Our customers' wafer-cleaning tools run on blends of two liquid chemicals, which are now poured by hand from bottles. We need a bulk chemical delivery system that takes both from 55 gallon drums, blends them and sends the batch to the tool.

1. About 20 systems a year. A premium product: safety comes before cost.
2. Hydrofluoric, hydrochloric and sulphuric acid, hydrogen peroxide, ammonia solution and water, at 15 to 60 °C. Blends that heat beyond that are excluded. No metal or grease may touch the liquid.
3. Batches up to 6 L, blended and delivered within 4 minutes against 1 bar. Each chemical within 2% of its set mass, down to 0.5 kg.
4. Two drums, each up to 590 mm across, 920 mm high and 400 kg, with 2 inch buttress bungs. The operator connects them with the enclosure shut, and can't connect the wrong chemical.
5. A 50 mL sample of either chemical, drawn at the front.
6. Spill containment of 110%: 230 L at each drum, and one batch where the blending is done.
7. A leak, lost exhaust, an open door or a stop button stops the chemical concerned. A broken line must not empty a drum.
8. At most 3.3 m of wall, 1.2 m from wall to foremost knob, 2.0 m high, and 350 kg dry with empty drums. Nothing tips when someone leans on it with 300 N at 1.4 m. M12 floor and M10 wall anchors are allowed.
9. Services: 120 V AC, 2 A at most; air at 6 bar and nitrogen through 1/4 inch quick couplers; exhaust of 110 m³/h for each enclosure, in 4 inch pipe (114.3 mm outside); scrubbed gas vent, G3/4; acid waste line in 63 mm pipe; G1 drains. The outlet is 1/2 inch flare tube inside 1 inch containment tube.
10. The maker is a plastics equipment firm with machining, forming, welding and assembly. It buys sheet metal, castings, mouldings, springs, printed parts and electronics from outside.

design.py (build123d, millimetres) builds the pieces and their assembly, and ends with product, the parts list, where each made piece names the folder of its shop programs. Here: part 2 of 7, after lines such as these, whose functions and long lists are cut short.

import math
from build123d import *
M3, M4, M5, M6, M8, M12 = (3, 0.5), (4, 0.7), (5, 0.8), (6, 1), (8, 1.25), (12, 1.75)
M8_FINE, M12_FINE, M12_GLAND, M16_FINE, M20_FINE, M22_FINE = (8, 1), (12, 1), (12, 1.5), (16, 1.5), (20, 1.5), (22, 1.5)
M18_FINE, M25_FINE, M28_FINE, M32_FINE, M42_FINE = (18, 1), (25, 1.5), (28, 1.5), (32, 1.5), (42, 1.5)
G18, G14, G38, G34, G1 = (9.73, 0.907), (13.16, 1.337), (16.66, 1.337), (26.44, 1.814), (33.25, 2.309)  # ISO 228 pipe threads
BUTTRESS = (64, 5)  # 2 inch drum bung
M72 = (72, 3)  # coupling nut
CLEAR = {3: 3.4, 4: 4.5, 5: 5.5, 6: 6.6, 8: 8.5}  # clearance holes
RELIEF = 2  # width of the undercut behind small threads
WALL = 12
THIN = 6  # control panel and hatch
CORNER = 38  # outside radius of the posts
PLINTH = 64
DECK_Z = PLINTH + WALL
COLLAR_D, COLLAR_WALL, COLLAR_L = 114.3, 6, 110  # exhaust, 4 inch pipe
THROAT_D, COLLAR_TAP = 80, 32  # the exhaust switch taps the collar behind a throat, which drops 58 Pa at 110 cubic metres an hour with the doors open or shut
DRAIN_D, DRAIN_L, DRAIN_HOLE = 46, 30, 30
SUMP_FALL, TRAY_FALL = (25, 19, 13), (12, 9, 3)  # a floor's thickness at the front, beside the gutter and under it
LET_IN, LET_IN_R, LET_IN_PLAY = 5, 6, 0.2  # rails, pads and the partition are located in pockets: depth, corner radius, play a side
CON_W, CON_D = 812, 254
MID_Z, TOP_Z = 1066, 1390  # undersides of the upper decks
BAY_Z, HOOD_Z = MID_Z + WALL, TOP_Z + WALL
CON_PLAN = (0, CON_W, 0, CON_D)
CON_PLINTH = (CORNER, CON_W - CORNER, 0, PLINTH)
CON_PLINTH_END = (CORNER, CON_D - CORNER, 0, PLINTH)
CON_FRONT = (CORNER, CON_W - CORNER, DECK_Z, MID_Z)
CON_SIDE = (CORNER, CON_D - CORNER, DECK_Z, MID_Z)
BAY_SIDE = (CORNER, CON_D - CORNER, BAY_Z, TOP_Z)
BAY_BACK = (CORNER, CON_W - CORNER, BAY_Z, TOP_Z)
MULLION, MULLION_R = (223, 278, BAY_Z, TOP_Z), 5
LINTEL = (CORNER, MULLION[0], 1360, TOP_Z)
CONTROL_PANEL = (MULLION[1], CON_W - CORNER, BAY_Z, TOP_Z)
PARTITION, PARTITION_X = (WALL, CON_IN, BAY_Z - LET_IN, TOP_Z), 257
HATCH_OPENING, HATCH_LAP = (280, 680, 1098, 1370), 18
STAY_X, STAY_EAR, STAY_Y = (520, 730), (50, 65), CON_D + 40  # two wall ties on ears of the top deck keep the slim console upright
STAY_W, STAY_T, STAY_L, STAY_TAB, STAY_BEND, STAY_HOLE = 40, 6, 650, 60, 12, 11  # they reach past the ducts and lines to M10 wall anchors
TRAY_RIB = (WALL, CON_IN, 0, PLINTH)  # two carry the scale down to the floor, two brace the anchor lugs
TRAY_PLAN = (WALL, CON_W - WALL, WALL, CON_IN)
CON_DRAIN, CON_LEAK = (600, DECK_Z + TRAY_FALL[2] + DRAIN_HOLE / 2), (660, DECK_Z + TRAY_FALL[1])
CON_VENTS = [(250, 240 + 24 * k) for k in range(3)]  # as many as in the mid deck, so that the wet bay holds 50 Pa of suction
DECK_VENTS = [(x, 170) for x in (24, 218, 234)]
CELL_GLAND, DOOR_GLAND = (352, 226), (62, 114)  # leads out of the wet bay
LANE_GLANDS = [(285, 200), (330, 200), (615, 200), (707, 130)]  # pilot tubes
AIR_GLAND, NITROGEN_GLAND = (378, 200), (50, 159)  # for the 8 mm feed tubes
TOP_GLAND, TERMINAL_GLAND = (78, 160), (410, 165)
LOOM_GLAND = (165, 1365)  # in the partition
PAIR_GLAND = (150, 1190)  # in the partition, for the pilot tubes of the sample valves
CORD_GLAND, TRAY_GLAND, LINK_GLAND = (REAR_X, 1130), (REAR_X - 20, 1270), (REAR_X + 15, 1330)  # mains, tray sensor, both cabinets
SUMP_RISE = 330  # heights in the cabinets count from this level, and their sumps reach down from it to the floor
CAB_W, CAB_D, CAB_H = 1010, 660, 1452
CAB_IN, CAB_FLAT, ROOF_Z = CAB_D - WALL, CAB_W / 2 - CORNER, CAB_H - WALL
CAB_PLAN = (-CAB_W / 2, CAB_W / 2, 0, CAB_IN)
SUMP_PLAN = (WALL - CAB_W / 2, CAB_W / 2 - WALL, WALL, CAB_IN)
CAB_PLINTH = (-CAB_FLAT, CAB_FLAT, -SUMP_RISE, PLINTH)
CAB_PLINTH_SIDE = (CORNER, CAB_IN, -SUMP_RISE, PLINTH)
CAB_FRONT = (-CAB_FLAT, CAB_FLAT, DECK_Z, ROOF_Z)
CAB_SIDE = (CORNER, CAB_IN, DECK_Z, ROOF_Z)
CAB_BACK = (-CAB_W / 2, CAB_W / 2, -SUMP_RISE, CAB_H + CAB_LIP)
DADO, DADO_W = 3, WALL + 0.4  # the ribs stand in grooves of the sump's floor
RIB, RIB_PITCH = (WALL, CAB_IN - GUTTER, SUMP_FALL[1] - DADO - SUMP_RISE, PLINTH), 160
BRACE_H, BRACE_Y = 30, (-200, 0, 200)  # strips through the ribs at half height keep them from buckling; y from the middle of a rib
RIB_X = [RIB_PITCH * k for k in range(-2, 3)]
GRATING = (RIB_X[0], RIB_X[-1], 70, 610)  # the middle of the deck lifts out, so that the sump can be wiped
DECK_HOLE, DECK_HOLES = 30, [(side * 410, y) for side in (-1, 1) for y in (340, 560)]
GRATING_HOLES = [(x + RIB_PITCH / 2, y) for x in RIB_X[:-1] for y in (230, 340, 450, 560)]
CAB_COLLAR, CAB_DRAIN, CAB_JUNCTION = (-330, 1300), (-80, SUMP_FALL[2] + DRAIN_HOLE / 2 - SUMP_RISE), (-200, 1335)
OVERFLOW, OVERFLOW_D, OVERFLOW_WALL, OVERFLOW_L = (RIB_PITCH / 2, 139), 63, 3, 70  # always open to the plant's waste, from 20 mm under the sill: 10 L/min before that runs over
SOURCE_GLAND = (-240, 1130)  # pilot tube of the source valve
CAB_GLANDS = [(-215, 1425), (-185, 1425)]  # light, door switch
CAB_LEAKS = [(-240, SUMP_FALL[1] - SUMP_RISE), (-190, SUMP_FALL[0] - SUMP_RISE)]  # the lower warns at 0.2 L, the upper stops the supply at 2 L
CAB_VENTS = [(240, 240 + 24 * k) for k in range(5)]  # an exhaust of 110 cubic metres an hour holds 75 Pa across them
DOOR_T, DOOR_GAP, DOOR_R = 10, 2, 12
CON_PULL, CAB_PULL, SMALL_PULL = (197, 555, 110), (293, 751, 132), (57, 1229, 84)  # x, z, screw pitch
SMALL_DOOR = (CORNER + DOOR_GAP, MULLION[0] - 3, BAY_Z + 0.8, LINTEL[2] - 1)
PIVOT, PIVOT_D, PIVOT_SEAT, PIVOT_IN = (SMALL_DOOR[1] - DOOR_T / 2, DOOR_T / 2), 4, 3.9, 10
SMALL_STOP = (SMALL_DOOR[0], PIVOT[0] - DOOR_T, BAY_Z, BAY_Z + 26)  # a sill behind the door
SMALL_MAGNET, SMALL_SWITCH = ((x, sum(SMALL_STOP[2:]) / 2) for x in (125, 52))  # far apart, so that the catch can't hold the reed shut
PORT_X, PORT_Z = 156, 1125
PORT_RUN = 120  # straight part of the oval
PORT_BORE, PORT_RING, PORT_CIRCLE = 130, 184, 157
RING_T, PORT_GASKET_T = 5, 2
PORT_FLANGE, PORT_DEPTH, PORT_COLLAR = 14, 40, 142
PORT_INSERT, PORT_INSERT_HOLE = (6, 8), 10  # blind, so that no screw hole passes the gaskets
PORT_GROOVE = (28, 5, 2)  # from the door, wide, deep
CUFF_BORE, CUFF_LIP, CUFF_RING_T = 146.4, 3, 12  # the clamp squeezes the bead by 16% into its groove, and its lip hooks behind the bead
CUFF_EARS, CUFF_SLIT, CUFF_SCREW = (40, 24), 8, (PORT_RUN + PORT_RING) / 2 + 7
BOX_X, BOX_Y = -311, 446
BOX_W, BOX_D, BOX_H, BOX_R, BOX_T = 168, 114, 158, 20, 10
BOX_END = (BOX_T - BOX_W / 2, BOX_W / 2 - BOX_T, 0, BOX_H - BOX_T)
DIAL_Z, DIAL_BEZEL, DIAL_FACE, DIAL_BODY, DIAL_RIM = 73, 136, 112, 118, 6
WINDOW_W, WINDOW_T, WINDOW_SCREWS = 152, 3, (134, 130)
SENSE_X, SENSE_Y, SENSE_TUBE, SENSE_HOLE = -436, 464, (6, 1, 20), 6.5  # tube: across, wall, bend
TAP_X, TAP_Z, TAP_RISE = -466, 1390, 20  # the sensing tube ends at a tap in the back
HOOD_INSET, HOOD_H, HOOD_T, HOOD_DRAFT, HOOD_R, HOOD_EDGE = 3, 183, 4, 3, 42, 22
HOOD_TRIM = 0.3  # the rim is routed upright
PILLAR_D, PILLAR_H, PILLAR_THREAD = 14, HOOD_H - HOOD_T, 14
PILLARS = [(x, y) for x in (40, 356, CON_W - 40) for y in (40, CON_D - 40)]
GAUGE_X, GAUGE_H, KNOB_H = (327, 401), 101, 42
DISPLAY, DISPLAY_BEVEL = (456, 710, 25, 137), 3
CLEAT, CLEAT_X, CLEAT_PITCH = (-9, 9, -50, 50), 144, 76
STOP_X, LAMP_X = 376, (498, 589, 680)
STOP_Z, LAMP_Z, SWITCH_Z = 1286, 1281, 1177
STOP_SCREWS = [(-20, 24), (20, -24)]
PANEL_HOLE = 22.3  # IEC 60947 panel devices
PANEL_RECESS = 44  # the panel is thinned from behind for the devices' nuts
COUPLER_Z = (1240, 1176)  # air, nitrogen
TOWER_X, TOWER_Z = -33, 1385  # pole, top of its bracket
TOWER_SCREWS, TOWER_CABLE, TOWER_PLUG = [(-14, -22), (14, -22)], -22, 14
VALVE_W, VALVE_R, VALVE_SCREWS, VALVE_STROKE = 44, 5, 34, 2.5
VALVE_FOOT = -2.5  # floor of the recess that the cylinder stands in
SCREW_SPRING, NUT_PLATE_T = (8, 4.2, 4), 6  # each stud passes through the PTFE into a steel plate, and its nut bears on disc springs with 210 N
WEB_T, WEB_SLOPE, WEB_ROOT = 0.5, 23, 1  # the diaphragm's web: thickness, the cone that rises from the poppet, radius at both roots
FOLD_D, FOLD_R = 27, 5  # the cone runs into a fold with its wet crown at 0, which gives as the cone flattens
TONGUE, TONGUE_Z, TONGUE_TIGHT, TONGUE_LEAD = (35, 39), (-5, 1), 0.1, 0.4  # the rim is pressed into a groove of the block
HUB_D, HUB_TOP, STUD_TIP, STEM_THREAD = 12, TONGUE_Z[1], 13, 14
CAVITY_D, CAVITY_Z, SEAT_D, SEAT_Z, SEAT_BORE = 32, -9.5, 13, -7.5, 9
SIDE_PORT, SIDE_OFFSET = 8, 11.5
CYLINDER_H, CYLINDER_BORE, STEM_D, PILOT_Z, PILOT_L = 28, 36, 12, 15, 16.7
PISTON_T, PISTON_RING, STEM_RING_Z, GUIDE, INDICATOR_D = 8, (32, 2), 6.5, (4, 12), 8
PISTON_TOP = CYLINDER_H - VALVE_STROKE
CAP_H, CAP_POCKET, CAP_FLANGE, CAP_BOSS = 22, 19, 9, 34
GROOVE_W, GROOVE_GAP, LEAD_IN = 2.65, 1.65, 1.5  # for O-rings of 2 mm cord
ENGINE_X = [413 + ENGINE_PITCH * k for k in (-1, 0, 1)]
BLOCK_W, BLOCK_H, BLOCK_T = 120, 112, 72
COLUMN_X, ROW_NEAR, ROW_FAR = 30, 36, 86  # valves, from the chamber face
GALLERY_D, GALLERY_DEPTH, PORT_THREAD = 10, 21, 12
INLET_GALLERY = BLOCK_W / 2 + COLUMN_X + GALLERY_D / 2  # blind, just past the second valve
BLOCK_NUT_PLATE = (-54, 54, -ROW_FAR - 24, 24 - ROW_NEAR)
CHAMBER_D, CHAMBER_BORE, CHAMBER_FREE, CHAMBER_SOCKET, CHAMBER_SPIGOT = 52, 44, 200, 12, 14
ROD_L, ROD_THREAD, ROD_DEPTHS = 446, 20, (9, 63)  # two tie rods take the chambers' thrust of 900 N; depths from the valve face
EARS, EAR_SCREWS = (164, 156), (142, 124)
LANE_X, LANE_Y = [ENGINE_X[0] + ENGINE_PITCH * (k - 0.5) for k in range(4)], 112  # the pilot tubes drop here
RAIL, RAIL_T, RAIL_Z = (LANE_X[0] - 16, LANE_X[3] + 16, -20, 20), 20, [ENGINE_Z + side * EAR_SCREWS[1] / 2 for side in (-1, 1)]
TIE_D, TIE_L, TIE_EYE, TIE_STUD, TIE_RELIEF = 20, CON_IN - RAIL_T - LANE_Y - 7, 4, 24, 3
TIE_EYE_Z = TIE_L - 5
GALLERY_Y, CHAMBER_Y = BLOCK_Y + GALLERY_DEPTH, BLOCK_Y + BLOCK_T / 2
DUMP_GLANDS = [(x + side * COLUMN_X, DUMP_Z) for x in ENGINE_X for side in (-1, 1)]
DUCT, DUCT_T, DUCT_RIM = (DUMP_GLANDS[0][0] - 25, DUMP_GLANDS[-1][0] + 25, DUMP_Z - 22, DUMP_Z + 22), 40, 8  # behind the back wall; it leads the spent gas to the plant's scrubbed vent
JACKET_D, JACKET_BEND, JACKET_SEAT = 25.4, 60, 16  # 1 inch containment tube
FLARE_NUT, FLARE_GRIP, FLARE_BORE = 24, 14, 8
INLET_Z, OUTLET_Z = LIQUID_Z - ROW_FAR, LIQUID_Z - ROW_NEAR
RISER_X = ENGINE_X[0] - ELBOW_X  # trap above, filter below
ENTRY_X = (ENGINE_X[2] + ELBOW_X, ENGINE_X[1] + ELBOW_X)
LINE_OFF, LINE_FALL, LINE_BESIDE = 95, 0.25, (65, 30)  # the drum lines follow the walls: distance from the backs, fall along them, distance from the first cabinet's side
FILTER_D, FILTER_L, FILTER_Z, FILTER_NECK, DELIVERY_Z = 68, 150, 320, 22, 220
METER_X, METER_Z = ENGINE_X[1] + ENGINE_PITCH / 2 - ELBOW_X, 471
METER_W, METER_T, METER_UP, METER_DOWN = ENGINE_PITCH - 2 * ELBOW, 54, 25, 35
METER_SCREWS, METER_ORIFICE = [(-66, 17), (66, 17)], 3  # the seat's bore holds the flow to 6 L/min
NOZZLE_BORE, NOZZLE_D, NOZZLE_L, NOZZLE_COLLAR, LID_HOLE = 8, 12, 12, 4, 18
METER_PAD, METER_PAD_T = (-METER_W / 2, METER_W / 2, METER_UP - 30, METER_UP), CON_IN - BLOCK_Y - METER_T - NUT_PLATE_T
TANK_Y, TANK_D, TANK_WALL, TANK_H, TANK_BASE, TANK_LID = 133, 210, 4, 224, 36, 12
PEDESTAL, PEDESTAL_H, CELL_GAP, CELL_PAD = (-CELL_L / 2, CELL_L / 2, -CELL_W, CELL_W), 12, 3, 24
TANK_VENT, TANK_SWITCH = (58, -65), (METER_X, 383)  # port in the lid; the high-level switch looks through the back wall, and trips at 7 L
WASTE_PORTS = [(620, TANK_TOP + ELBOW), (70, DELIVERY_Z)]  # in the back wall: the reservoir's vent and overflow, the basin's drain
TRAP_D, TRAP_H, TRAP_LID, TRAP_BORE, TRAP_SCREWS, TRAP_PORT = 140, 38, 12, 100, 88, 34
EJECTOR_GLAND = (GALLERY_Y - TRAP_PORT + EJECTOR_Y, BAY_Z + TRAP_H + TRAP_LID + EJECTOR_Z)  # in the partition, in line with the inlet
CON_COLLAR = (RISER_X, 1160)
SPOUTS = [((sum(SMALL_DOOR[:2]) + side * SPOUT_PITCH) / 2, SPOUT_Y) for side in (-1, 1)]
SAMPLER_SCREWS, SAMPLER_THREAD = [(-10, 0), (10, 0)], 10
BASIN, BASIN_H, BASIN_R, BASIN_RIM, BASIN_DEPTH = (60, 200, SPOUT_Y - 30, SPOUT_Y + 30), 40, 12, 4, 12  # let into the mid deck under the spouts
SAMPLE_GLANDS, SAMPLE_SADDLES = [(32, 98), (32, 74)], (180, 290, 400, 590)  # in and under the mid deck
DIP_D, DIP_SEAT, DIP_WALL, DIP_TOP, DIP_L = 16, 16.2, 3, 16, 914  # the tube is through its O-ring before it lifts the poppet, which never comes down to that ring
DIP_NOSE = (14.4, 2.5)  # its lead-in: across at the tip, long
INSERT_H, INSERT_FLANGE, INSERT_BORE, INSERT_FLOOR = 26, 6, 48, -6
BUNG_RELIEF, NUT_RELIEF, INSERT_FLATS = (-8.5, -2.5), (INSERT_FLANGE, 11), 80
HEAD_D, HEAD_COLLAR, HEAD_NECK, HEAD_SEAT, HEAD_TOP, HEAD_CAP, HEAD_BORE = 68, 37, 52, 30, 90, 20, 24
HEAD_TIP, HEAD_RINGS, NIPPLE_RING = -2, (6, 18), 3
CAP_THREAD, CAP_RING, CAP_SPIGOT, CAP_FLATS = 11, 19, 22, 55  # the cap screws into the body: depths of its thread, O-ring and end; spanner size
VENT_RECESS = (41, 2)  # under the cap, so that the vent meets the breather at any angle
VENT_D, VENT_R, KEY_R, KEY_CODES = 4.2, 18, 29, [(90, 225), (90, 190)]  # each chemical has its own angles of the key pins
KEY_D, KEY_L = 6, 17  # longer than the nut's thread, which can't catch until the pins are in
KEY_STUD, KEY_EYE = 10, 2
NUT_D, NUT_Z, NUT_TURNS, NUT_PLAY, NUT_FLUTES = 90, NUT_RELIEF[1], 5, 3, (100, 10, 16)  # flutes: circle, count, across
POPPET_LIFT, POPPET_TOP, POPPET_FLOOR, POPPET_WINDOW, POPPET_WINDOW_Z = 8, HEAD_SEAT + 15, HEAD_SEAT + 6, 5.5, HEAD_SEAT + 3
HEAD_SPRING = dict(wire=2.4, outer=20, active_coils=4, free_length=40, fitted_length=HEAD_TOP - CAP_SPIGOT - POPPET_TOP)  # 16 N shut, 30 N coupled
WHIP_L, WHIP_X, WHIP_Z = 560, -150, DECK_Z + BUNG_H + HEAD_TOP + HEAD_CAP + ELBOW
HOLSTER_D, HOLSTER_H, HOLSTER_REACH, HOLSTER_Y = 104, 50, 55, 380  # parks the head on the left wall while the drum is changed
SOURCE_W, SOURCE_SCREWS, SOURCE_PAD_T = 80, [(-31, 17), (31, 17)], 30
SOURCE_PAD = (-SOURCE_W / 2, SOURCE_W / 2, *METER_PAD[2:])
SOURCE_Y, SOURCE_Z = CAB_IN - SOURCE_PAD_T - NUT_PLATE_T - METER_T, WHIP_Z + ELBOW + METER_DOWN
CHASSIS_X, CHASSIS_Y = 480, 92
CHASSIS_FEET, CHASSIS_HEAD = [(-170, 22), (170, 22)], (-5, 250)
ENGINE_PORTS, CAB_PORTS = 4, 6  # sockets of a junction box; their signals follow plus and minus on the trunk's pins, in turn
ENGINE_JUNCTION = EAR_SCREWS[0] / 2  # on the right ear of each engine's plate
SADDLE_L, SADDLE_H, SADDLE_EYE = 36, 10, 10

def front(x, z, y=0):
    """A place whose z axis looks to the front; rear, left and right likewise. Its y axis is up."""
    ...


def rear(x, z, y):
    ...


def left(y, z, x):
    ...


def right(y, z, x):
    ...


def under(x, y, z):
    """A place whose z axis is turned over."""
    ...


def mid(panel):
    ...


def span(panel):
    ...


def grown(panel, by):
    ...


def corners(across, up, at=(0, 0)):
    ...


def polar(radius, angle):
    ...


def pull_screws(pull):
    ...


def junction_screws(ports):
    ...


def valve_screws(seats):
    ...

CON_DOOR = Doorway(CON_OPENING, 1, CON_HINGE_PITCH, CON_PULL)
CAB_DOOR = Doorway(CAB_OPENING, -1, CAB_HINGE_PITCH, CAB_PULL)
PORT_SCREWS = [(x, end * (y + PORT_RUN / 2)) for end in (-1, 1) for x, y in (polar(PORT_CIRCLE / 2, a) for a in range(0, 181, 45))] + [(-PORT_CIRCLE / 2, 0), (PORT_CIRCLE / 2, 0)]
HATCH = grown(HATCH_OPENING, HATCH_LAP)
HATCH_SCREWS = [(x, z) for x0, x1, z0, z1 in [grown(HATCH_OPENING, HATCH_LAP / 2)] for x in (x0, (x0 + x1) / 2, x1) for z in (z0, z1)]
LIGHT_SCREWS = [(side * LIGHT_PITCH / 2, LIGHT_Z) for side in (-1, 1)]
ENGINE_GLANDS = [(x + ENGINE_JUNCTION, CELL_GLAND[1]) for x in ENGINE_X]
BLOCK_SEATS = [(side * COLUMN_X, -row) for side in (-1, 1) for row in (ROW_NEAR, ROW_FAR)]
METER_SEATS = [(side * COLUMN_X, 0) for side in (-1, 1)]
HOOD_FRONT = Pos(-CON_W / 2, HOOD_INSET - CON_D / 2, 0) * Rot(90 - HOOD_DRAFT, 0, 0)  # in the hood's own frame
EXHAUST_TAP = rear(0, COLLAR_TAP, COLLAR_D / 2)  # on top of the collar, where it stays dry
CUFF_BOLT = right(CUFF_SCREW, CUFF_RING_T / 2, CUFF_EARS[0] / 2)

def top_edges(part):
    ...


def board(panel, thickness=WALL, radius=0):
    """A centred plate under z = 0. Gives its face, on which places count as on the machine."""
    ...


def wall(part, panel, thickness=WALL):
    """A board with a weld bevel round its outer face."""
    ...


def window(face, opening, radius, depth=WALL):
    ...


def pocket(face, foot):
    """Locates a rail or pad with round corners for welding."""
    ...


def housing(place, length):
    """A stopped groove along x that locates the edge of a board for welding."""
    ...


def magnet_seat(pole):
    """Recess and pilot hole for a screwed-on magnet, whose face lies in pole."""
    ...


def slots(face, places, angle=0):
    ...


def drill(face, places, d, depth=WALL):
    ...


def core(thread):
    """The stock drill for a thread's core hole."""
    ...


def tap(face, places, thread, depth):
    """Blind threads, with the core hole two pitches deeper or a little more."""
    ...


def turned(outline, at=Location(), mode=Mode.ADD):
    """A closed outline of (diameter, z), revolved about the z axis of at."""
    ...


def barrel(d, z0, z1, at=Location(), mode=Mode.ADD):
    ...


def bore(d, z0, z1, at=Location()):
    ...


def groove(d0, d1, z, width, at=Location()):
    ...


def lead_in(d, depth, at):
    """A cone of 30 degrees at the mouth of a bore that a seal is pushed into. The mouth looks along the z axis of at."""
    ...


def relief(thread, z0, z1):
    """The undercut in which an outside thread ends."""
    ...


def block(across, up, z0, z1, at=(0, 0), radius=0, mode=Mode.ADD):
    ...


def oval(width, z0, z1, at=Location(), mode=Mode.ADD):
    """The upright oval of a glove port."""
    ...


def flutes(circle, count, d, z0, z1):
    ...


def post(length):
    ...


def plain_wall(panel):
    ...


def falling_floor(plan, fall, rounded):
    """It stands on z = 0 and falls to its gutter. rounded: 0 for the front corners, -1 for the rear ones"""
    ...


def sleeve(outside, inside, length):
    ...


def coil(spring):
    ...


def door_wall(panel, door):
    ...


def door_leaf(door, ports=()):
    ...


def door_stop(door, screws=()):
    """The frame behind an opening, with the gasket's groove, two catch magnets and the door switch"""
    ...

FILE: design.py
def make_exhaust_collar():
    with BuildPart() as part:
        barrel(COLLAR_D, 0, COLLAR_L)
        bore(COLLAR_D - 2 * COLLAR_WALL, 0, COLLAR_L)
        drill(EXHAUST_TAP, [(0, 0)], G18[0])
    return part.part


def make_drain_socket():
    return sleeve(DRAIN_D, G1[0], DRAIN_L)


def make_tie_saddle():
    """Welded to a wall at y = 0; a cable tie passes under its bridge"""
    with BuildPart() as part:
        block(SADDLE_L, SADDLE_H, -WALL / 2, WALL / 2, (0, SADDLE_H / 2))
        fillet(part.edges().filter_by(Axis.Z).group_by(Axis.Y)[-1], 4)
        bore(SADDLE_EYE, -WALL, WALL)
    return part.part


# ======== Console casework

def make_wet_bay_post():
    return post(MID_Z - DECK_Z)


def make_upper_post():
    return post(TOP_Z - BAY_Z)


def make_console_plinth_board():
    return plain_wall(CON_PLINTH)


def make_console_plinth_end():
    return plain_wall(CON_PLINTH_END)


def make_tray_deck():
    with BuildPart() as part:
        face = board(CON_PLAN, radius=CORNER)
        pocket(face * Pos(METER_X, TANK_Y), PEDESTAL)
    return part.part


def make_tray_floor():
    with BuildPart() as part:
        add(falling_floor(TRAY_PLAN, TRAY_FALL, (0, -1)))
        window(Pos(METER_X - CON_W / 2, TANK_Y - CON_D / 2, TRAY_FALL[0]), grown(PEDESTAL, LET_IN_PLAY), LET_IN_R + LET_IN_PLAY, TRAY_FALL[0])
    return part.part


def make_tray_rib():
    with BuildPart() as part:
        board(TRAY_RIB)
    return part.part


def make_mid_deck():
    with BuildPart() as part:
        face = board(CON_PLAN, radius=CORNER)
        drill(face, [(RISER_X, GALLERY_Y)], FLARE_NUT + 6)
        drill(face, corners(TRAP_SCREWS, TRAP_SCREWS, (RISER_X, GALLERY_Y)), M5[0])
        drill(face, [*ENGINE_GLANDS, CELL_GLAND, DOOR_GLAND, *SAMPLE_GLANDS], M12_GLAND[0])
        drill(face, LANE_GLANDS[1:3], M25_FINE[0])
        drill(face, LANE_GLANDS[::3], M20_FINE[0])
        drill(face, [(CHASSIS_X + x, CHASSIS_Y + y) for x, y in CHASSIS_FEET], M5[0])
        drill(face, [PIVOT], PIVOT_SEAT, PIVOT_IN)
        drill(face, [NITROGEN_GLAND], M16_FINE[0])
        slots(face, DECK_VENTS, 90)
        window(face, grown(BASIN, LET_IN_PLAY), BASIN_R + LET_IN_PLAY)
        housing(face * Pos(PARTITION_X - WALL / 2, CON_D / 2) * Rot(0, 0, 90), span(PARTITION)[0])
    return part.part


def make_top_deck():
    with BuildPart() as part:
        face = board(CON_PLAN, radius=CORNER)
        for x in STAY_X:
            block(STAY_EAR[0], 2 * STAY_EAR[1], -WALL, 0, (x - CON_W / 2, CON_D / 2), DOOR_R)
        fillet(part.edges().filter_by(Axis.Z).filter_by(lambda edge: edge.is_interior), LET_IN_R)
        drill(face, [(x, STAY_Y) for x in STAY_X], CLEAR[8])
        drill(face, [TOP_GLAND], M32_FINE[0])
        drill(face, [TERMINAL_GLAND], M12_GLAND[0])
        drill(face, [AIR_GLAND], M16_FINE[0])
        drill(face, [PIVOT], PIVOT_SEAT)
        drill(face, PILLARS, PILLAR_D + 0.2)
        for spout in SPOUTS:
            drill(face * Pos(*spout), SAMPLER_SCREWS, CLEAR[4])
    return part.part


def make_wall_tie(length=STAY_L):
    """A flat bar from its bolt at the origin to a tab on the wall"""
    end = STAY_W / 2
    with BuildPart() as part:
        with BuildSketch(Plane.YZ) as side:
            Polygon((-end, 0), (length, 0), (length, STAY_TAB), (length - STAY_T, STAY_TAB), (length - STAY_T, STAY_T), (-end, STAY_T), align=None)
            for corner, radius in (((length - STAY_T, STAY_T), STAY_BEND), ((length, 0), STAY_BEND + STAY_T)):
                fillet(side.vertices().sort_by_distance(corner)[0], radius)
        extrude(amount=end, both=True)
        drill(Pos(0, 0, STAY_T), [(0, 0)], CLEAR[8])
        drill(rear(0, STAY_TAB - end, length), [(0, 0)], STAY_HOLE)
    return part.part


def make_cabinet_tie():
    return make_wall_tie(STAY_L + CON_D - CAB_D)


def make_tie_ear():
    """Welded to a cabinet's back, level with the roof, which takes the tie's thrust"""
    with BuildPart() as part:
        block(*STAY_EAR, -WALL, 0, (0, STAY_EAR[1] / 2))
        fillet(part.edges().filter_by(Axis.Z).group_by(Axis.Y)[-1], DOOR_R)
        drill(Location(), [(0, STAY_Y - CON_D)], CLEAR[8])
    return part.part


def make_console_front():
    return door_wall(CON_FRONT, CON_DOOR)


def make_console_side():
    return plain_wall(CON_SIDE)


def make_console_back():
    with BuildPart() as part:
        face = board(CON_FRONT)
        drill(face, [(RISER_X, DELIVERY_Z), *WASTE_PORTS, *[(x, INLET_Z) for x in ENTRY_X]], G34[0])
        drill(face, [CON_DRAIN], DRAIN_HOLE)
        drill(face, [CON_LEAK], M12_FINE[0])
        drill(face, [TANK_SWITCH], M18_FINE[0])
        drill(face, DUMP_GLANDS, M16_FINE[0])
        slots(face, CON_VENTS)
        for z in RAIL_Z:
            pocket(face * Pos(0, z), RAIL)
        pocket(face * Pos(METER_X, METER_Z), METER_PAD)
        housing(face * Pos(RISER_X, FILTER_Z + WALL / 2), FILTER_D)
    return part.part


def make_vent_duct():
    """A channel that the console's back closes, with a G3/4 port in its floor"""
    with BuildPart() as part:
        face = board(DUCT, DUCT_T, LET_IN_R + DUCT_RIM)
        window(face, grown(DUCT, -DUCT_RIM), LET_IN_R, DUCT_T - WALL)
        bore(G34[0], -DUCT_T, 0)
    return part.part


def make_gas_bay_side():
    with BuildPart() as part:
        face = wall(part, BAY_SIDE) * Pos(CON_D / 2, 0)
        drill(face, [(0, z) for z in COUPLER_Z], G14[0])
        drill(face * Pos(0, TOWER_Z), TOWER_SCREWS, CLEAR[5])
        drill(face, [(0, TOWER_Z + TOWER_CABLE)], TOWER_PLUG)
    return part.part


def make_electric_bay_side():
    return plain_wall(BAY_SIDE)


def make_upper_back():
    with BuildPart() as part:
        face = board(BAY_BACK)
        window(face, HATCH_OPENING, 6)
        drill(face, HATCH_SCREWS, M4[0])
        drill(face, [CON_COLLAR], THROAT_D)
        drill(face, [CORD_GLAND], M16_FINE[0])
        drill(face, [TRAY_GLAND], M20_FINE[0])
        drill(face, [LINK_GLAND], M25_FINE[0])
    return part.part


def make_rear_hatch():
    with BuildPart() as part:
        face = board(HATCH, THIN, 8)
        drill(face, HATCH_SCREWS, CLEAR[4])
        slots(Location(), [(x, z) for x in (-120, 0, 120) for z in (-116, -100, 100, 116)])
    return part.part


def make_partition():
    with BuildPart() as part:
        face = board(PARTITION)
        drill(face, [EJECTOR_GLAND], M12_GLAND[0])
        drill(face, [LOOM_GLAND], M20_FINE[0])
        drill(face, [PAIR_GLAND], M16_FINE[0])
    return part.part


def make_lintel():
    with BuildPart() as part:
        face = wall(part, LINTEL)
        drill(face * front(PIVOT[0], -PIVOT[1], LINTEL[2]), [(0, 0)], PIVOT_D + 0.2, span(LINTEL)[1])
    return part.part


def make_mullion():
    with BuildPart() as part:
        board(MULLION)
        fillet(top_edges(part).sort_by(Axis.X)[-1], MULLION_R)
    return part.part


def make_control_panel():
    with BuildPart() as part:
        face = wall(part, CONTROL_PANEL)
        devices = [(STOP_X, SWITCH_Z), *[(x, z) for x in LAMP_X for z in (LAMP_Z, SWITCH_Z)]]
        drill(face, [(STOP_X, STOP_Z), *devices], PANEL_HOLE)
        drill(face * Pos(0, 0, -THIN), devices, PANEL_RECESS)
        drill(face * Pos(STOP_X, STOP_Z), STOP_SCREWS, M4[0])
    return part.part


def make_console_door():
    return door_leaf(CON_DOOR)


def make_console_door_stop():
    return door_stop(CON_DOOR)


def make_small_door():
    with BuildPart() as part:
        face = board(SMALL_DOOR, DOOR_T)
        drill(face, pull_screws(SMALL_PULL), CLEAR[6])
        for place in (SMALL_MAGNET, SMALL_SWITCH):
            magnet_seat(face * under(*place, -WALL))
        drill(face * front(PIVOT[0], -PIVOT[1], SMALL_DOOR[2]), [(0, 0)], PIVOT_D + 0.5, PIVOT_IN)  # loose enough to tip the door in
        drill(face * rear(PIVOT[0], -PIVOT[1], SMALL_DOOR[3]), [(0, 0)], PIVOT_D + 0.2, PIVOT_IN + 4)
    return part.part


def make_small_door_stop():
    with BuildPart() as part:
        face = board(SMALL_STOP)
        magnet_seat(face * Pos(*SMALL_MAGNET))
        drill(face, [SMALL_SWITCH], M8_FINE[0])
    return part.part


def hood_form(inset):
    with BuildPart() as form:
        with BuildSketch():
            RectangleRounded(*span(grown(CON_PLAN, -HOOD_INSET - inset)), HOOD_R - inset)
        extrude(amount=HOOD_H - inset, taper=HOOD_DRAFT)
        fillet(top_edges(form), HOOD_EDGE - inset)
    return form.part


def make_hood():
    with BuildPart() as part:
        add(hood_form(0))
        add(hood_form(HOOD_T), mode=Mode.SUBTRACT)
        block(*span(grown(CON_PLAN, -HOOD_INSET - HOOD_TRIM)), 0, HOOD_H, radius=HOOD_R - HOOD_TRIM, mode=Mode.INTERSECT)
        window(HOOD_FRONT, DISPLAY, 3, 2 * HOOD_T)
        with BuildSketch(HOOD_FRONT * Pos(*mid(DISPLAY))):
            RectangleRounded(*span(grown(DISPLAY, DISPLAY_BEVEL)), 3 + DISPLAY_BEVEL)
        with BuildSketch(HOOD_FRONT * Pos(*mid(DISPLAY), -DISPLAY_BEVEL)):
            RectangleRounded(*span(DISPLAY), 3)
        loft(mode=Mode.SUBTRACT)
        drill(HOOD_FRONT, [(x, GAUGE_H) for x in GAUGE_X], M42_FINE[0] + 0.5)
        drill(HOOD_FRONT, [(x, KNOB_H) for x in GAUGE_X], M28_FINE[0] + 0.5)
        drill(Pos(-CON_W / 2, -CON_D / 2, HOOD_H), PILLARS, CLEAR[4])
    return part.part


def make_hood_pillar():
    with BuildPart() as part:
        barrel(PILLAR_D, -WALL, PILLAR_H)
        tap(Pos(0, 0, PILLAR_H), [(0, 0)], M4, PILLAR_THREAD)
    return part.part


def make_display_cleat():
    with BuildPart() as part:
        drill(board(CLEAT), [(0, side * CLEAT_PITCH / 2) for side in (-1, 1)], M4[0])
    return part.part


# ======== Drum cabinet

def cabinet_plate(part, plan, radius):
    """A level plate with round front corners."""
    face = board(plan)
    fillet(part.edges().filter_by(Axis.Z).group_by(Axis.Y)[0], radius)
    return face


def make_cabinet_post():
    return post(ROOF_Z - DECK_Z)


def make_cabinet_plinth_post():
    return post(PLINTH + SUMP_RISE)


def make_sump_floor():
    with BuildPart() as part:
        add(falling_floor(SUMP_PLAN, SUMP_FALL, (0,)))
        for x in RIB_X:
            block(DADO_W, CAB_D, SUMP_FALL[1] - DADO, SUMP_FALL[0], (x, 0), mode=Mode.SUBTRACT)
    return part.part


def make_sump_rib():
    with BuildPart() as part:
        board(RIB)
        for y in BRACE_Y:
            block(DADO_W, BRACE_H + 0.4, -WALL, 0, (y, 0.2), mode=Mode.SUBTRACT)  # the brace rests on the window's lower edge
    return part.part


def make_sump_brace():
    with BuildPart() as part:
        board((*SUMP_PLAN[:2], 0, BRACE_H))
    return part.part


def make_drum_deck():
    with BuildPart() as part:
        face = cabinet_plate(part, CAB_PLAN, CORNER)
        window(face, GRATING, DOOR_R)
        drill(face, DECK_HOLES, DECK_HOLE)
    return part.part


def make_drum_grating():
    with BuildPart() as part:
        drill(board(grown(GRATING, -1), radius=DOOR_R - 1), GRATING_HOLES, DECK_HOLE)
    return part.part


def make_cabinet_roof():
    with BuildPart() as part:
        cabinet_plate(part, CAB_PLAN, CORNER)
    return part.part


def make_cabinet_plinth_board():
    return plain_wall(CAB_PLINTH)


def make_cabinet_plinth_side():
    return plain_wall(CAB_PLINTH_SIDE)


def make_cabinet_front():
    return door_wall(CAB_FRONT, CAB_DOOR)


def make_cabinet_side():
    return plain_wall(CAB_SIDE)


def make_cabinet_back():
    with BuildPart() as part:
        face = board(CAB_BACK)
        drill(face, [CAB_COLLAR], THROAT_D)
        drill(face, [OVERFLOW], OVERFLOW_D + 0.2)
        drill(face, [CAB_DRAIN], DRAIN_HOLE)
        drill(face, [(WHIP_X, WHIP_Z)], G34[0])
        drill(face, [*CAB_GLANDS, SOURCE_GLAND], M12_GLAND[0])
        drill(face * Pos(*CAB_JUNCTION), junction_screws(CAB_PORTS), M4[0])
        drill(face, CAB_LEAKS, M12_FINE[0])
        drill(face, [(TAP_X, TAP_Z)], G18[0])
        slots(face, CAB_VENTS)
        pocket(face * Pos(WHIP_X, SOURCE_Z), SOURCE_PAD)
    return part.part


def make_overflow_stub():
    """For a socket-welded waste pipe"""
    return sleeve(OVERFLOW_D, OVERFLOW_D - 2 * OVERFLOW_WALL, OVERFLOW_L)


def make_cabinet_door():
    return door_leaf(CAB_DOOR, [(side * PORT_X, PORT_Z) for side in (-1, 1)])


def make_cabinet_door_stop():
    return door_stop(CAB_DOOR, LIGHT_SCREWS)


def port_washer(outside, thickness):
    with BuildPart() as part:
        oval(outside, -thickness, 0)
        oval(PORT_BORE, -thickness, 0, mode=Mode.SUBTRACT)
        drill(Location(), PORT_SCREWS, CLEAR[5])
    return part.part


def make_port_ring():
    return port_washer(PORT_RING, RING_T)


def make_port_gasket():
    return port_washer(PORT_RING - 4, PORT_GASKET_T)


def make_port_body():
    at, wide, deep = PORT_GROOVE
    with BuildPart() as part:
        oval(PORT_RING, 0, PORT_FLANGE)
        oval(PORT_COLLAR, PORT_FLANGE, at)
        oval(PORT_COLLAR - 2 * deep, at, at + wide)  # takes the glove's bead
        oval(PORT_COLLAR, at + wide, PORT_DEPTH)
        oval(PORT_BORE, 0, PORT_DEPTH, mode=Mode.SUBTRACT)
        drill(under(0, 0, 0), PORT_SCREWS, PORT_INSERT[0], PORT_INSERT_HOLE)
    return part.part


def make_cuff_clamp():
    """A slit ring, stiff enough to press the straight flanks. It waits against the port's flange while the glove is put on"""
    with BuildPart() as part:
        with BuildSketch() as outline:
            SlotCenterToCenter(PORT_RUN, PORT_RING, rotation=90)
            with Locations((0, CUFF_SCREW)):
                Rectangle(*CUFF_EARS)
            fillet(outline.vertices().filter_by_position(Axis.X, -CUFF_EARS[0], CUFF_EARS[0]), 4)
        extrude(amount=CUFF_RING_T)
        oval(PORT_COLLAR + 0.6, 0, CUFF_LIP, mode=Mode.SUBTRACT)
        oval(CUFF_BORE, CUFF_LIP, CUFF_RING_T, mode=Mode.SUBTRACT)
        chamfer(part.faces().sort_by(Axis.Z)[-1].inner_wires()[0].edges(), LEAD_IN)
        block(CUFF_SLIT, PORT_RUN, 0, CUFF_RING_T, (0, CUFF_SCREW), mode=Mode.SUBTRACT)
        drill(CUFF_BOLT, [(0, 0)], CLEAR[5], CUFF_EARS[0] / 2)
        drill(CUFF_BOLT, [(0, 0)], M5[0], CUFF_EARS[0])
    return part.part


def make_gauge_cover():
    with BuildPart() as part:
        with BuildSketch():
            for inset, mode in ((0, Mode.ADD), (BOX_T, Mode.SUBTRACT)):
                RectangleRounded(BOX_W - 2 * inset, 2 * (BOX_H - inset), BOX_R - inset, mode=mode)
            Rectangle(BOX_W, BOX_H, align=(Align.CENTER, Align.MIN), mode=Mode.INTERSECT)
        extrude(amount=-BOX_D)
        drill(left(DIAL_Z, BOX_Y - SENSE_Y, -BOX_W / 2), [(0, 0)], SENSE_HOLE)
    return part.part


def gauge_end(part):
    face = board(BOX_END)
    fillet(part.edges().filter_by(Axis.Z).group_by(Axis.Y)[-1], BOX_R - BOX_T)
    return face * Pos(0, DIAL_Z)


def make_gauge_box_front():
    with BuildPart() as part:
        face = gauge_end(part)
        drill(face, [(0, 0)], DIAL_BEZEL + 0.2, DIAL_RIM)
        drill(face, [(0, 0)], DIAL_BODY + 1)
        drill(face, corners(*WINDOW_SCREWS), M4[0])
    return part.part


def make_gauge_box_back():
    with BuildPart() as part:
        drill(gauge_end(part), [(0, 0)], 6)  # room air reaches the gauge's open side
    return part.part


def make_gauge_window():
    with BuildPart() as part:
        block(WINDOW_W, 2 * DIAL_Z - 1, -WINDOW_T, 0, radius=4)
        drill(Location(), corners(*WINDOW_SCREWS), CLEAR[4])
    return part.part


def make_line_hanger():
    """A hook under a drum's line, with its origin on that line"""
    with BuildPart() as part:
        with BuildSketch():
            Polygon((-LINE_OFF, -70), (25, -30), (25, 15), (-LINE_OFF, 15), align=None)
            with Locations((0, 17.5)):
                SlotCenterToCenter(40, JACKET_D + 0.2, rotation=90, mode=Mode.SUBTRACT)
        extrude(amount=-WALL)
    return part.part


def make_head_holster():
    """The coupling nut stands on its ledge"""
    with BuildPart() as part:
        with BuildSketch():
            Circle(HOLSTER_D / 2)
            Rectangle(HOLSTER_REACH, HOLSTER_D, align=(Align.MAX, Align.CENTER))
        extrude(amount=-HOLSTER_H)
        bore(NUT_D + 2, -20, 0)
        bore(HEAD_D, -40, 0)
        bore(GALLERY_D, -HOLSTER_H, 0)  # drips run to the sump
    return part.part

# ======== Drum coupling

def make_drum_insert(code=KEY_CODES[0]):
    with BuildPart() as part:
        barrel(BUTTRESS[0], -INSERT_H, 0)
        barrel(86, 0, INSERT_FLANGE)
        barrel(M72[0], INSERT_FLANGE, INSERT_H)
        chamfer(part.edges().group_by(Axis.Z)[0], 3.5)
        chamfer(top_edges(part), 2)
        block(100, INSERT_FLATS, -INSERT_H, INSERT_H, mode=Mode.INTERSECT)  # spanner flats
        relief(BUTTRESS, *BUNG_RELIEF)
        relief(M72, *NUT_RELIEF)
        bore(INSERT_BORE, INSERT_FLOOR, INSERT_H)
        lead_in(INSERT_BORE, LEAD_IN, Pos(0, 0, INSERT_H))
        bore(DIP_SEAT, -INSERT_H, 0)
        drill(Location(), [polar(VENT_R, a) for a in (90, 270)], VENT_D, INSERT_H)
        drill(Pos(0, 0, INSERT_H), [polar(KEY_R, a) for a in code], KEY_D + 0.4, KEY_L + 1)
    return part.part


def make_second_drum_insert():
    return make_drum_insert(KEY_CODES[1])


def make_dip_tube():
    with BuildPart() as part:
        turned([(0, 0), (DIP_D, 0), (DIP_D, DIP_L - DIP_NOSE[1]), (DIP_NOSE[0], DIP_L), (0, DIP_L)])
        bore(DIP_D - 2 * DIP_WALL, 0, DIP_L)
    return part.part


def make_head_body(code=KEY_CODES[0]):
    spigot = INSERT_BORE - 0.2
    with BuildPart() as part:
        turned([(0, HEAD_TIP), (spigot - 2, HEAD_TIP), (spigot, 0), (spigot, INSERT_H), (HEAD_D, INSERT_H), (HEAD_D, HEAD_COLLAR),
                (HEAD_NECK, HEAD_COLLAR), (HEAD_NECK, HEAD_TOP), (0, HEAD_TOP)])
        for z in HEAD_RINGS:
            groove(INSERT_BORE - 2 * GROOVE_GAP, INSERT_BORE, z, GROOVE_W)
        bore(DIP_SEAT, HEAD_TIP, HEAD_SEAT)
        lead_in(DIP_SEAT, LEAD_IN, under(0, 0, HEAD_TIP))
        bore(HEAD_BORE, HEAD_SEAT, HEAD_TOP)
        bore(VENT_RECESS[0], HEAD_TOP - VENT_RECESS[1], HEAD_TOP)
        tap(Pos(0, 0, HEAD_TOP), [(0, 0)], M28_FINE, CAP_THREAD + 1)
        turned([(0, 0), (core(M28_FINE), 0), (HEAD_BORE, -2), (0, -2)], Pos(0, 0, HEAD_TOP - CAP_THREAD - 4), Mode.SUBTRACT)  # leads the cap's O-ring in
        groove(DIP_D, DIP_D + 2 * GROOVE_GAP, NIPPLE_RING, GROOVE_W)
        bore(VENT_D, HEAD_TIP, HEAD_TOP, Pos(VENT_R, 0))
        drill(under(0, 0, INSERT_H), [polar(KEY_R, 180 - a) for a in code], M4[0], HEAD_COLLAR - INSERT_H)
    return part.part


def make_second_head_body():
    return make_head_body(KEY_CODES[1])


def make_key_pin():
    """A bar through its eye draws it tight against the head's collar."""
    with BuildPart() as part:
        barrel(M4[0], -KEY_STUD, 0)
        barrel(KEY_D, 0, KEY_L)
        chamfer(part.edges().group_by(Axis.Z)[0] + top_edges(part), 0.5)
        relief(M4, -RELIEF, 0)
        drill(right(0, KEY_L / 2, KEY_D / 2), [(0, 0)], KEY_EYE, KEY_D)
    return part.part


def make_head_cap():
    """Its spigot's O-ring parts the liquid from the thread and the vent, and its end seats the poppet's spring."""
    with BuildPart() as part:
        barrel(HEAD_NECK + 6, 0, HEAD_CAP)
        chamfer(top_edges(part), 2)
        block(2 * CAP_FLATS, CAP_FLATS, 0, HEAD_CAP, mode=Mode.INTERSECT)
        barrel(M28_FINE[0], -CAP_THREAD, 0)
        chamfer(part.edges().group_by(Axis.Z)[0], 1)
        relief(M28_FINE, -GROOVE_W, 0)
        barrel(HEAD_BORE - 0.2, -CAP_SPIGOT, -CAP_THREAD)
        groove(HEAD_BORE - 2 * GROOVE_GAP, HEAD_BORE, -CAP_RING, GROOVE_W)
        bore(GALLERY_D, -CAP_SPIGOT, HEAD_CAP)
        tap(Pos(0, 0, HEAD_CAP), [(0, 0)], G38, PORT_THREAD)
        bore(core(M5), 0, HEAD_CAP, Pos(VENT_R, 0))
        drill(Pos(0, 0, HEAD_CAP), [(VENT_R, 0)], M5[0], PORT_THREAD)
    return part.part


def make_head_poppet():
    ring = HEAD_SEAT + POPPET_LIFT
    with BuildPart() as part:
        barrel(DIP_D, DIP_TOP, ring)
        chamfer(part.edges().group_by(Axis.Z)[0], 0.8)
        barrel(14, ring, ring + GROOVE_W)
        barrel(HEAD_BORE - 4, ring + GROOVE_W, POPPET_TOP)
        barrel(8, POPPET_TOP, POPPET_TOP + 6)
        bore(GALLERY_D, DIP_TOP, POPPET_FLOOR)
        with Locations(front(0, POPPET_WINDOW_Z), left(0, POPPET_WINDOW_Z, 0)):
            Cylinder(POPPET_WINDOW / 2, DIP_D + 2, mode=Mode.SUBTRACT)  # windows, open while the poppet is lifted
    return part.part


def make_head_spring():
    return coil(HEAD_SPRING)


def make_coupling_nut():
    """Captive between the head's collar and its cap, so that it jacks the head out as it is undone."""
    with BuildPart() as part:
        barrel(NUT_D, NUT_Z, HEAD_TOP - NUT_PLAY)
        chamfer(top_edges(part), 8)
        bore(M72[0], NUT_Z, INSERT_H)
        bore(M72[0] + 1, INSERT_H, HEAD_COLLAR)
        bore(HEAD_NECK + 0.4, HEAD_COLLAR, HEAD_TOP)
        flutes(*NUT_FLUTES, NUT_Z, HEAD_TOP)
    return part.part


# ======== Valves and pump engines

def valve_seats(places):
    """Cavity, seat, sealing groove and stud holes of each valve."""
    drill(Location(), places, CAVITY_D, -SEAT_Z)
    for place in places:
        block(VALVE_W + 0.2, VALVE_W + 0.2, VALVE_FOOT, 0, place, VALVE_R + 0.1, Mode.SUBTRACT)  # locates the cylinder
        groove(*TONGUE, (VALVE_FOOT + TONGUE_Z[0]) / 2, VALVE_FOOT - TONGUE_Z[0], Pos(*place))
        groove(SEAT_D, CAVITY_D, (SEAT_Z + CAVITY_Z) / 2, SEAT_Z - CAVITY_Z, Pos(*place))
    drill(Location(), valve_screws(places), CLEAR[4], BLOCK_T)


def valve_ports(places, toward):
    """Each seat's bore leads to a gallery, and its side port, offset along y, to an upright drilling."""
    drill(Location(), places, SEAT_BORE, GALLERY_DEPTH - 1)
    drill(Pos(0, toward * SIDE_OFFSET), places, SIDE_PORT, BLOCK_T / 2 - 1)


def gallery(side, width, y, length):
    """A drilling along x from a G3/8 port in one end of a block."""
    end = (right if side > 0 else left)(y, -GALLERY_DEPTH, side * width / 2)
    drill(end, [(0, 0)], GALLERY_D, length)
    tap(end, [(0, 0)], G38, PORT_THREAD)


def engine_block(drilling):
    """Four seats in the face at z = 0, and two chamber sockets in the face at y = 0."""
    block(BLOCK_W, BLOCK_H, -BLOCK_T, 0, (0, -BLOCK_H / 2))
    valve_seats(BLOCK_SEATS)
    valve_ports(BLOCK_SEATS, 1)
    chambers = rear(0, -BLOCK_T / 2, 0)
    drill(chambers, METER_SEATS, CHAMBER_D, CHAMBER_SOCKET)
    for place in METER_SEATS:
        lead_in(CHAMBER_D, LEAD_IN, chambers * Pos(*place))
    drill(chambers, METER_SEATS, GALLERY_D, drilling)
    for depth in ROD_DEPTHS:
        drill(rear(0, -depth, 0), [(0, 0)], CLEAR[6], BLOCK_H)


def make_liquid_block():
    with BuildPart() as part:
        engine_block(ROW_FAR - SIDE_OFFSET + GALLERY_D / 2)
        gallery(1, BLOCK_W, -ROW_FAR, INLET_GALLERY)
        gallery(-1, BLOCK_W, -ROW_NEAR, BLOCK_W)  # outlet
        gallery(1, BLOCK_W, -ROW_NEAR, PORT_THREAD)  # sample port
    return part.part


def make_gas_block():
    with BuildPart() as part:
        engine_block(BLOCK_H)
        for side in (-1, 1):
            for row in (ROW_NEAR, ROW_FAR):  # pressure, vacuum
                gallery(side, BLOCK_W, -row, BLOCK_W if side > 0 else PORT_THREAD)
        tap(front(0, -BLOCK_T / 2, -BLOCK_H), METER_SEATS, G14, PORT_THREAD)  # dump valves
    return part.part


def make_metering_block():
    """Each line comes in under its diaphragm, so that liquid which is locked in lifts it at about 4 bar and escapes to the reservoir."""
    with BuildPart() as part:
        block(METER_W, METER_UP + METER_DOWN, -METER_T, 0, (0, (METER_UP - METER_DOWN) / 2))
        valve_seats(METER_SEATS)
        drill(Location(), METER_SEATS, METER_ORIFICE, (BLOCK_T - GALLERY_D) / 2 + 1)
        for side in (-1, 1):  # the two channels never meet
            drill(Location(), [(side * (COLUMN_X + SIDE_OFFSET), 0)], SIDE_PORT, GALLERY_DEPTH - 1)
            gallery(side, METER_W, 0, METER_W / 2 - COLUMN_X - SIDE_OFFSET + GALLERY_D / 2)
        nozzles = front(0, -BLOCK_T / 2, -METER_DOWN)
        drill(nozzles, METER_SEATS, GALLERY_D, METER_DOWN + GALLERY_D / 2)
        tap(nozzles, METER_SEATS, G14, PORT_THREAD)
        drill(Location(), METER_SCREWS, CLEAR[6], METER_T)
    return part.part


def make_source_block():
    """The drum lies under the seat and the line under the diaphragm, so that a locked-in line relieves into the drum."""
    with BuildPart() as part:
        block(SOURCE_W, METER_UP + METER_DOWN, -METER_T, 0, (0, (METER_UP - METER_DOWN) / 2))
        valve_seats([(0, 0)])
        valve_ports([(0, 0)], -1)
        gallery(1, SOURCE_W, 0, (SOURCE_W + GALLERY_D) / 2)
        outlet = front(0, -BLOCK_T / 2, -METER_DOWN)
        drill(outlet, [(0, 0)], GALLERY_D, METER_DOWN - SIDE_OFFSET + GALLERY_D / 2)
        tap(outlet, [(0, 0)], G38, PORT_THREAD)
        drill(Location(), SOURCE_SCREWS, CLEAR[6], METER_T)
    return part.part


def valve_pad(panel, thickness, screws):
    with BuildPart() as part:
        block(*span(panel), -thickness - LET_IN, 0, mid(panel), LET_IN_R)
        tap(Location(), screws, M6, 22)
    return part.part


def make_metering_pad():
    return valve_pad(METER_PAD, METER_PAD_T, METER_SCREWS)


def make_source_pad():
    return valve_pad(SOURCE_PAD, SOURCE_PAD_T, SOURCE_SCREWS)


def nut_plate(panel, seats, screws=()):
    """Takes the valves' studs behind a block."""
    with BuildPart() as part:
        block(*span(panel), -NUT_PLATE_T, 0, mid(panel), 4)
        drill(Location(), valve_screws(seats), M4[0])
        if screws:
            drill(Location(), screws, CLEAR[6])
    return part.part


def make_engine_nut_plate():
    return nut_plate(BLOCK_NUT_PLATE, BLOCK_SEATS)


def make_metering_nut_plate():
    return nut_plate((*METER_PAD[:2], -METER_UP, METER_UP + 2), METER_SEATS, METER_SCREWS)


def make_source_nut_plate():
    return nut_plate((*SOURCE_PAD[:2], -METER_UP, METER_UP + 2), [(0, 0)], SOURCE_SCREWS)


def make_nozzle():
    with BuildPart() as part:
        turned([(0, -10), (G14[0], -10), (G14[0], 0), (20, 0), (20, NOZZLE_COLLAR), (NOZZLE_D, NOZZLE_COLLAR), (NOZZLE_D, NOZZLE_L), (0, NOZZLE_L)])
        chamfer(part.edges().group_by(Axis.Z)[0], 1)
        relief(G14, -RELIEF, 0)
        bore(NOZZLE_BORE, -10, NOZZLE_L)
    return part.part


def make_chamber():
    half = CHAMBER_FREE / 2 + CHAMBER_SOCKET
    with BuildPart() as part:
        barrel(CHAMBER_D - 0.2, -half, half)
        chamfer(part.edges().filter_by(GeomType.CIRCLE), 1)
        barrel(CHAMBER_D, CHAMBER_SPIGOT - half, half - CHAMBER_SPIGOT)  # the tube as extruded
        bore(CHAMBER_BORE, -half, half)
        for end in (-1, 1):
            groove(CHAMBER_D - 2 * GROOVE_GAP, CHAMBER_D, end * (half - CHAMBER_SOCKET / 2), GROOVE_W)
    return part.part


def make_tie_rod():
    with BuildPart() as part:
        barrel(M6[0], -ROD_L / 2, ROD_L / 2)
        chamfer(part.edges().filter_by(GeomType.CIRCLE), M6[1] / 2)
    return part.part


def make_engine_plate():
    with BuildPart() as part:
        with BuildSketch() as outline:
            Rectangle(BLOCK_W, CHAMBER_FREE + 2 * BLOCK_H)
            Rectangle(*EARS)
            fillet(outline.vertices(), 8)
        extrude(amount=-WALL)
        drill(Location(), corners(*EAR_SCREWS), CLEAR[6])
        drill(Pos(ENGINE_JUNCTION, 0), junction_screws(ENGINE_PORTS), M4[0])
        drill(Location(), [(x, end * (CHAMBER_FREE / 2 - y)) for x, y in valve_screws(BLOCK_SEATS) for end in (-1, 1)], CLEAR[4])
    return part.part


def make_engine_rail():
    thickness = RAIL_T + LET_IN
    with BuildPart() as part:
        face = board(RAIL, thickness, LET_IN_R)
        drill(face, [(x + side * EAR_SCREWS[0] / 2, 0) for x in ENGINE_X for side in (-1, 1)], M6[0], thickness)
        drill(face, [(x, 0) for x in LANE_X], M12[0], thickness)
    return part.part


def make_tie_post():
    """A cable tie passes through the eye, and holds the bundle against the tip."""
    with BuildPart() as part:
        barrel(M12[0], -TIE_STUD, 0)
        barrel(TIE_D, 0, TIE_L)
        chamfer(part.edges().group_by(Axis.Z)[0] + top_edges(part), 1)
        relief(M12, -TIE_RELIEF, 0)
        drill(right(0, TIE_EYE_Z, TIE_D / 2), [(0, 0)], TIE_EYE, TIE_D)
    return part.part


def make_diaphragm():
    """Poppet, stud, web and sealing tongue in one piece, so that the liquid meets no joint."""
    (inner, outer), (tip, top) = TONGUE, TONGUE_Z
    with BuildPart() as part:
        with BuildSketch(Plane.XZ) as section:
            with BuildLine():
                ends = []
                for radius in (FOLD_R, FOLD_R + WEB_T):
                    rim = math.degrees(math.acos((inner - FOLD_D) / 2 / radius))
                    fold = CenterArc((FOLD_D / 2, -FOLD_R), radius, rim, 90 + WEB_SLOPE - rim)
                    cone = PolarLine(fold @ 1, ((fold @ 1).X - HUB_D / 2) / math.cos(math.radians(WEB_SLOPE)), 180 + WEB_SLOPE)
                    ends.append((fold @ 0, cone @ 1))
                for wet, dry in zip(*ends):
                    Line(wet, dry)
            make_face()
            for panel in ((0, HUB_D / 2, SEAT_Z, HUB_TOP), (inner / 2, (outer + TONGUE_TIGHT) / 2, tip, top)):
                with Locations(mid(panel)):
                    Rectangle(*span(panel))
            at_hub, *_, at_rim = section.vertices().filter_by_position(Axis.Y, tip + 0.1, top - 0.1).group_by(Axis.X)
            fillet(at_hub + at_rim, WEB_ROOT)
            chamfer(section.vertices().group_by(Axis.Y)[1], TONGUE_LEAD)
        revolve(section.sketch, Axis.Z)
        barrel(M6[0], HUB_TOP, STUD_TIP)
        chamfer(top_edges(part), 0.7)
        relief(M6, HUB_TOP, HUB_TOP + RELIEF)
    return part.part


def make_valve_piston():
    with BuildPart() as part:
        barrel(CYLINDER_BORE - 0.2, PISTON_TOP - PISTON_T, PISTON_TOP)
        chamfer(part.edges().filter_by(GeomType.CIRCLE), 0.5)
        barrel(STEM_D - 0.1, HUB_TOP, PISTON_TOP)
        barrel(INDICATOR_D, PISTON_TOP, CYLINDER_H + CAP_H + 1)  # stands further out of the cap while the valve is open
        chamfer(part.edges().group_by(Axis.Z)[0] + top_edges(part), 0.5)
        groove(CYLINDER_BORE - 2 * GROOVE_GAP, CYLINDER_BORE, PISTON_TOP - PISTON_T / 2, GROOVE_W)
        groove(STEM_D - 2.4, STEM_D, STEM_RING_Z, 2)
        tap(under(0, 0, HUB_TOP), [(0, 0)], M6, STEM_THREAD)
    return part.part
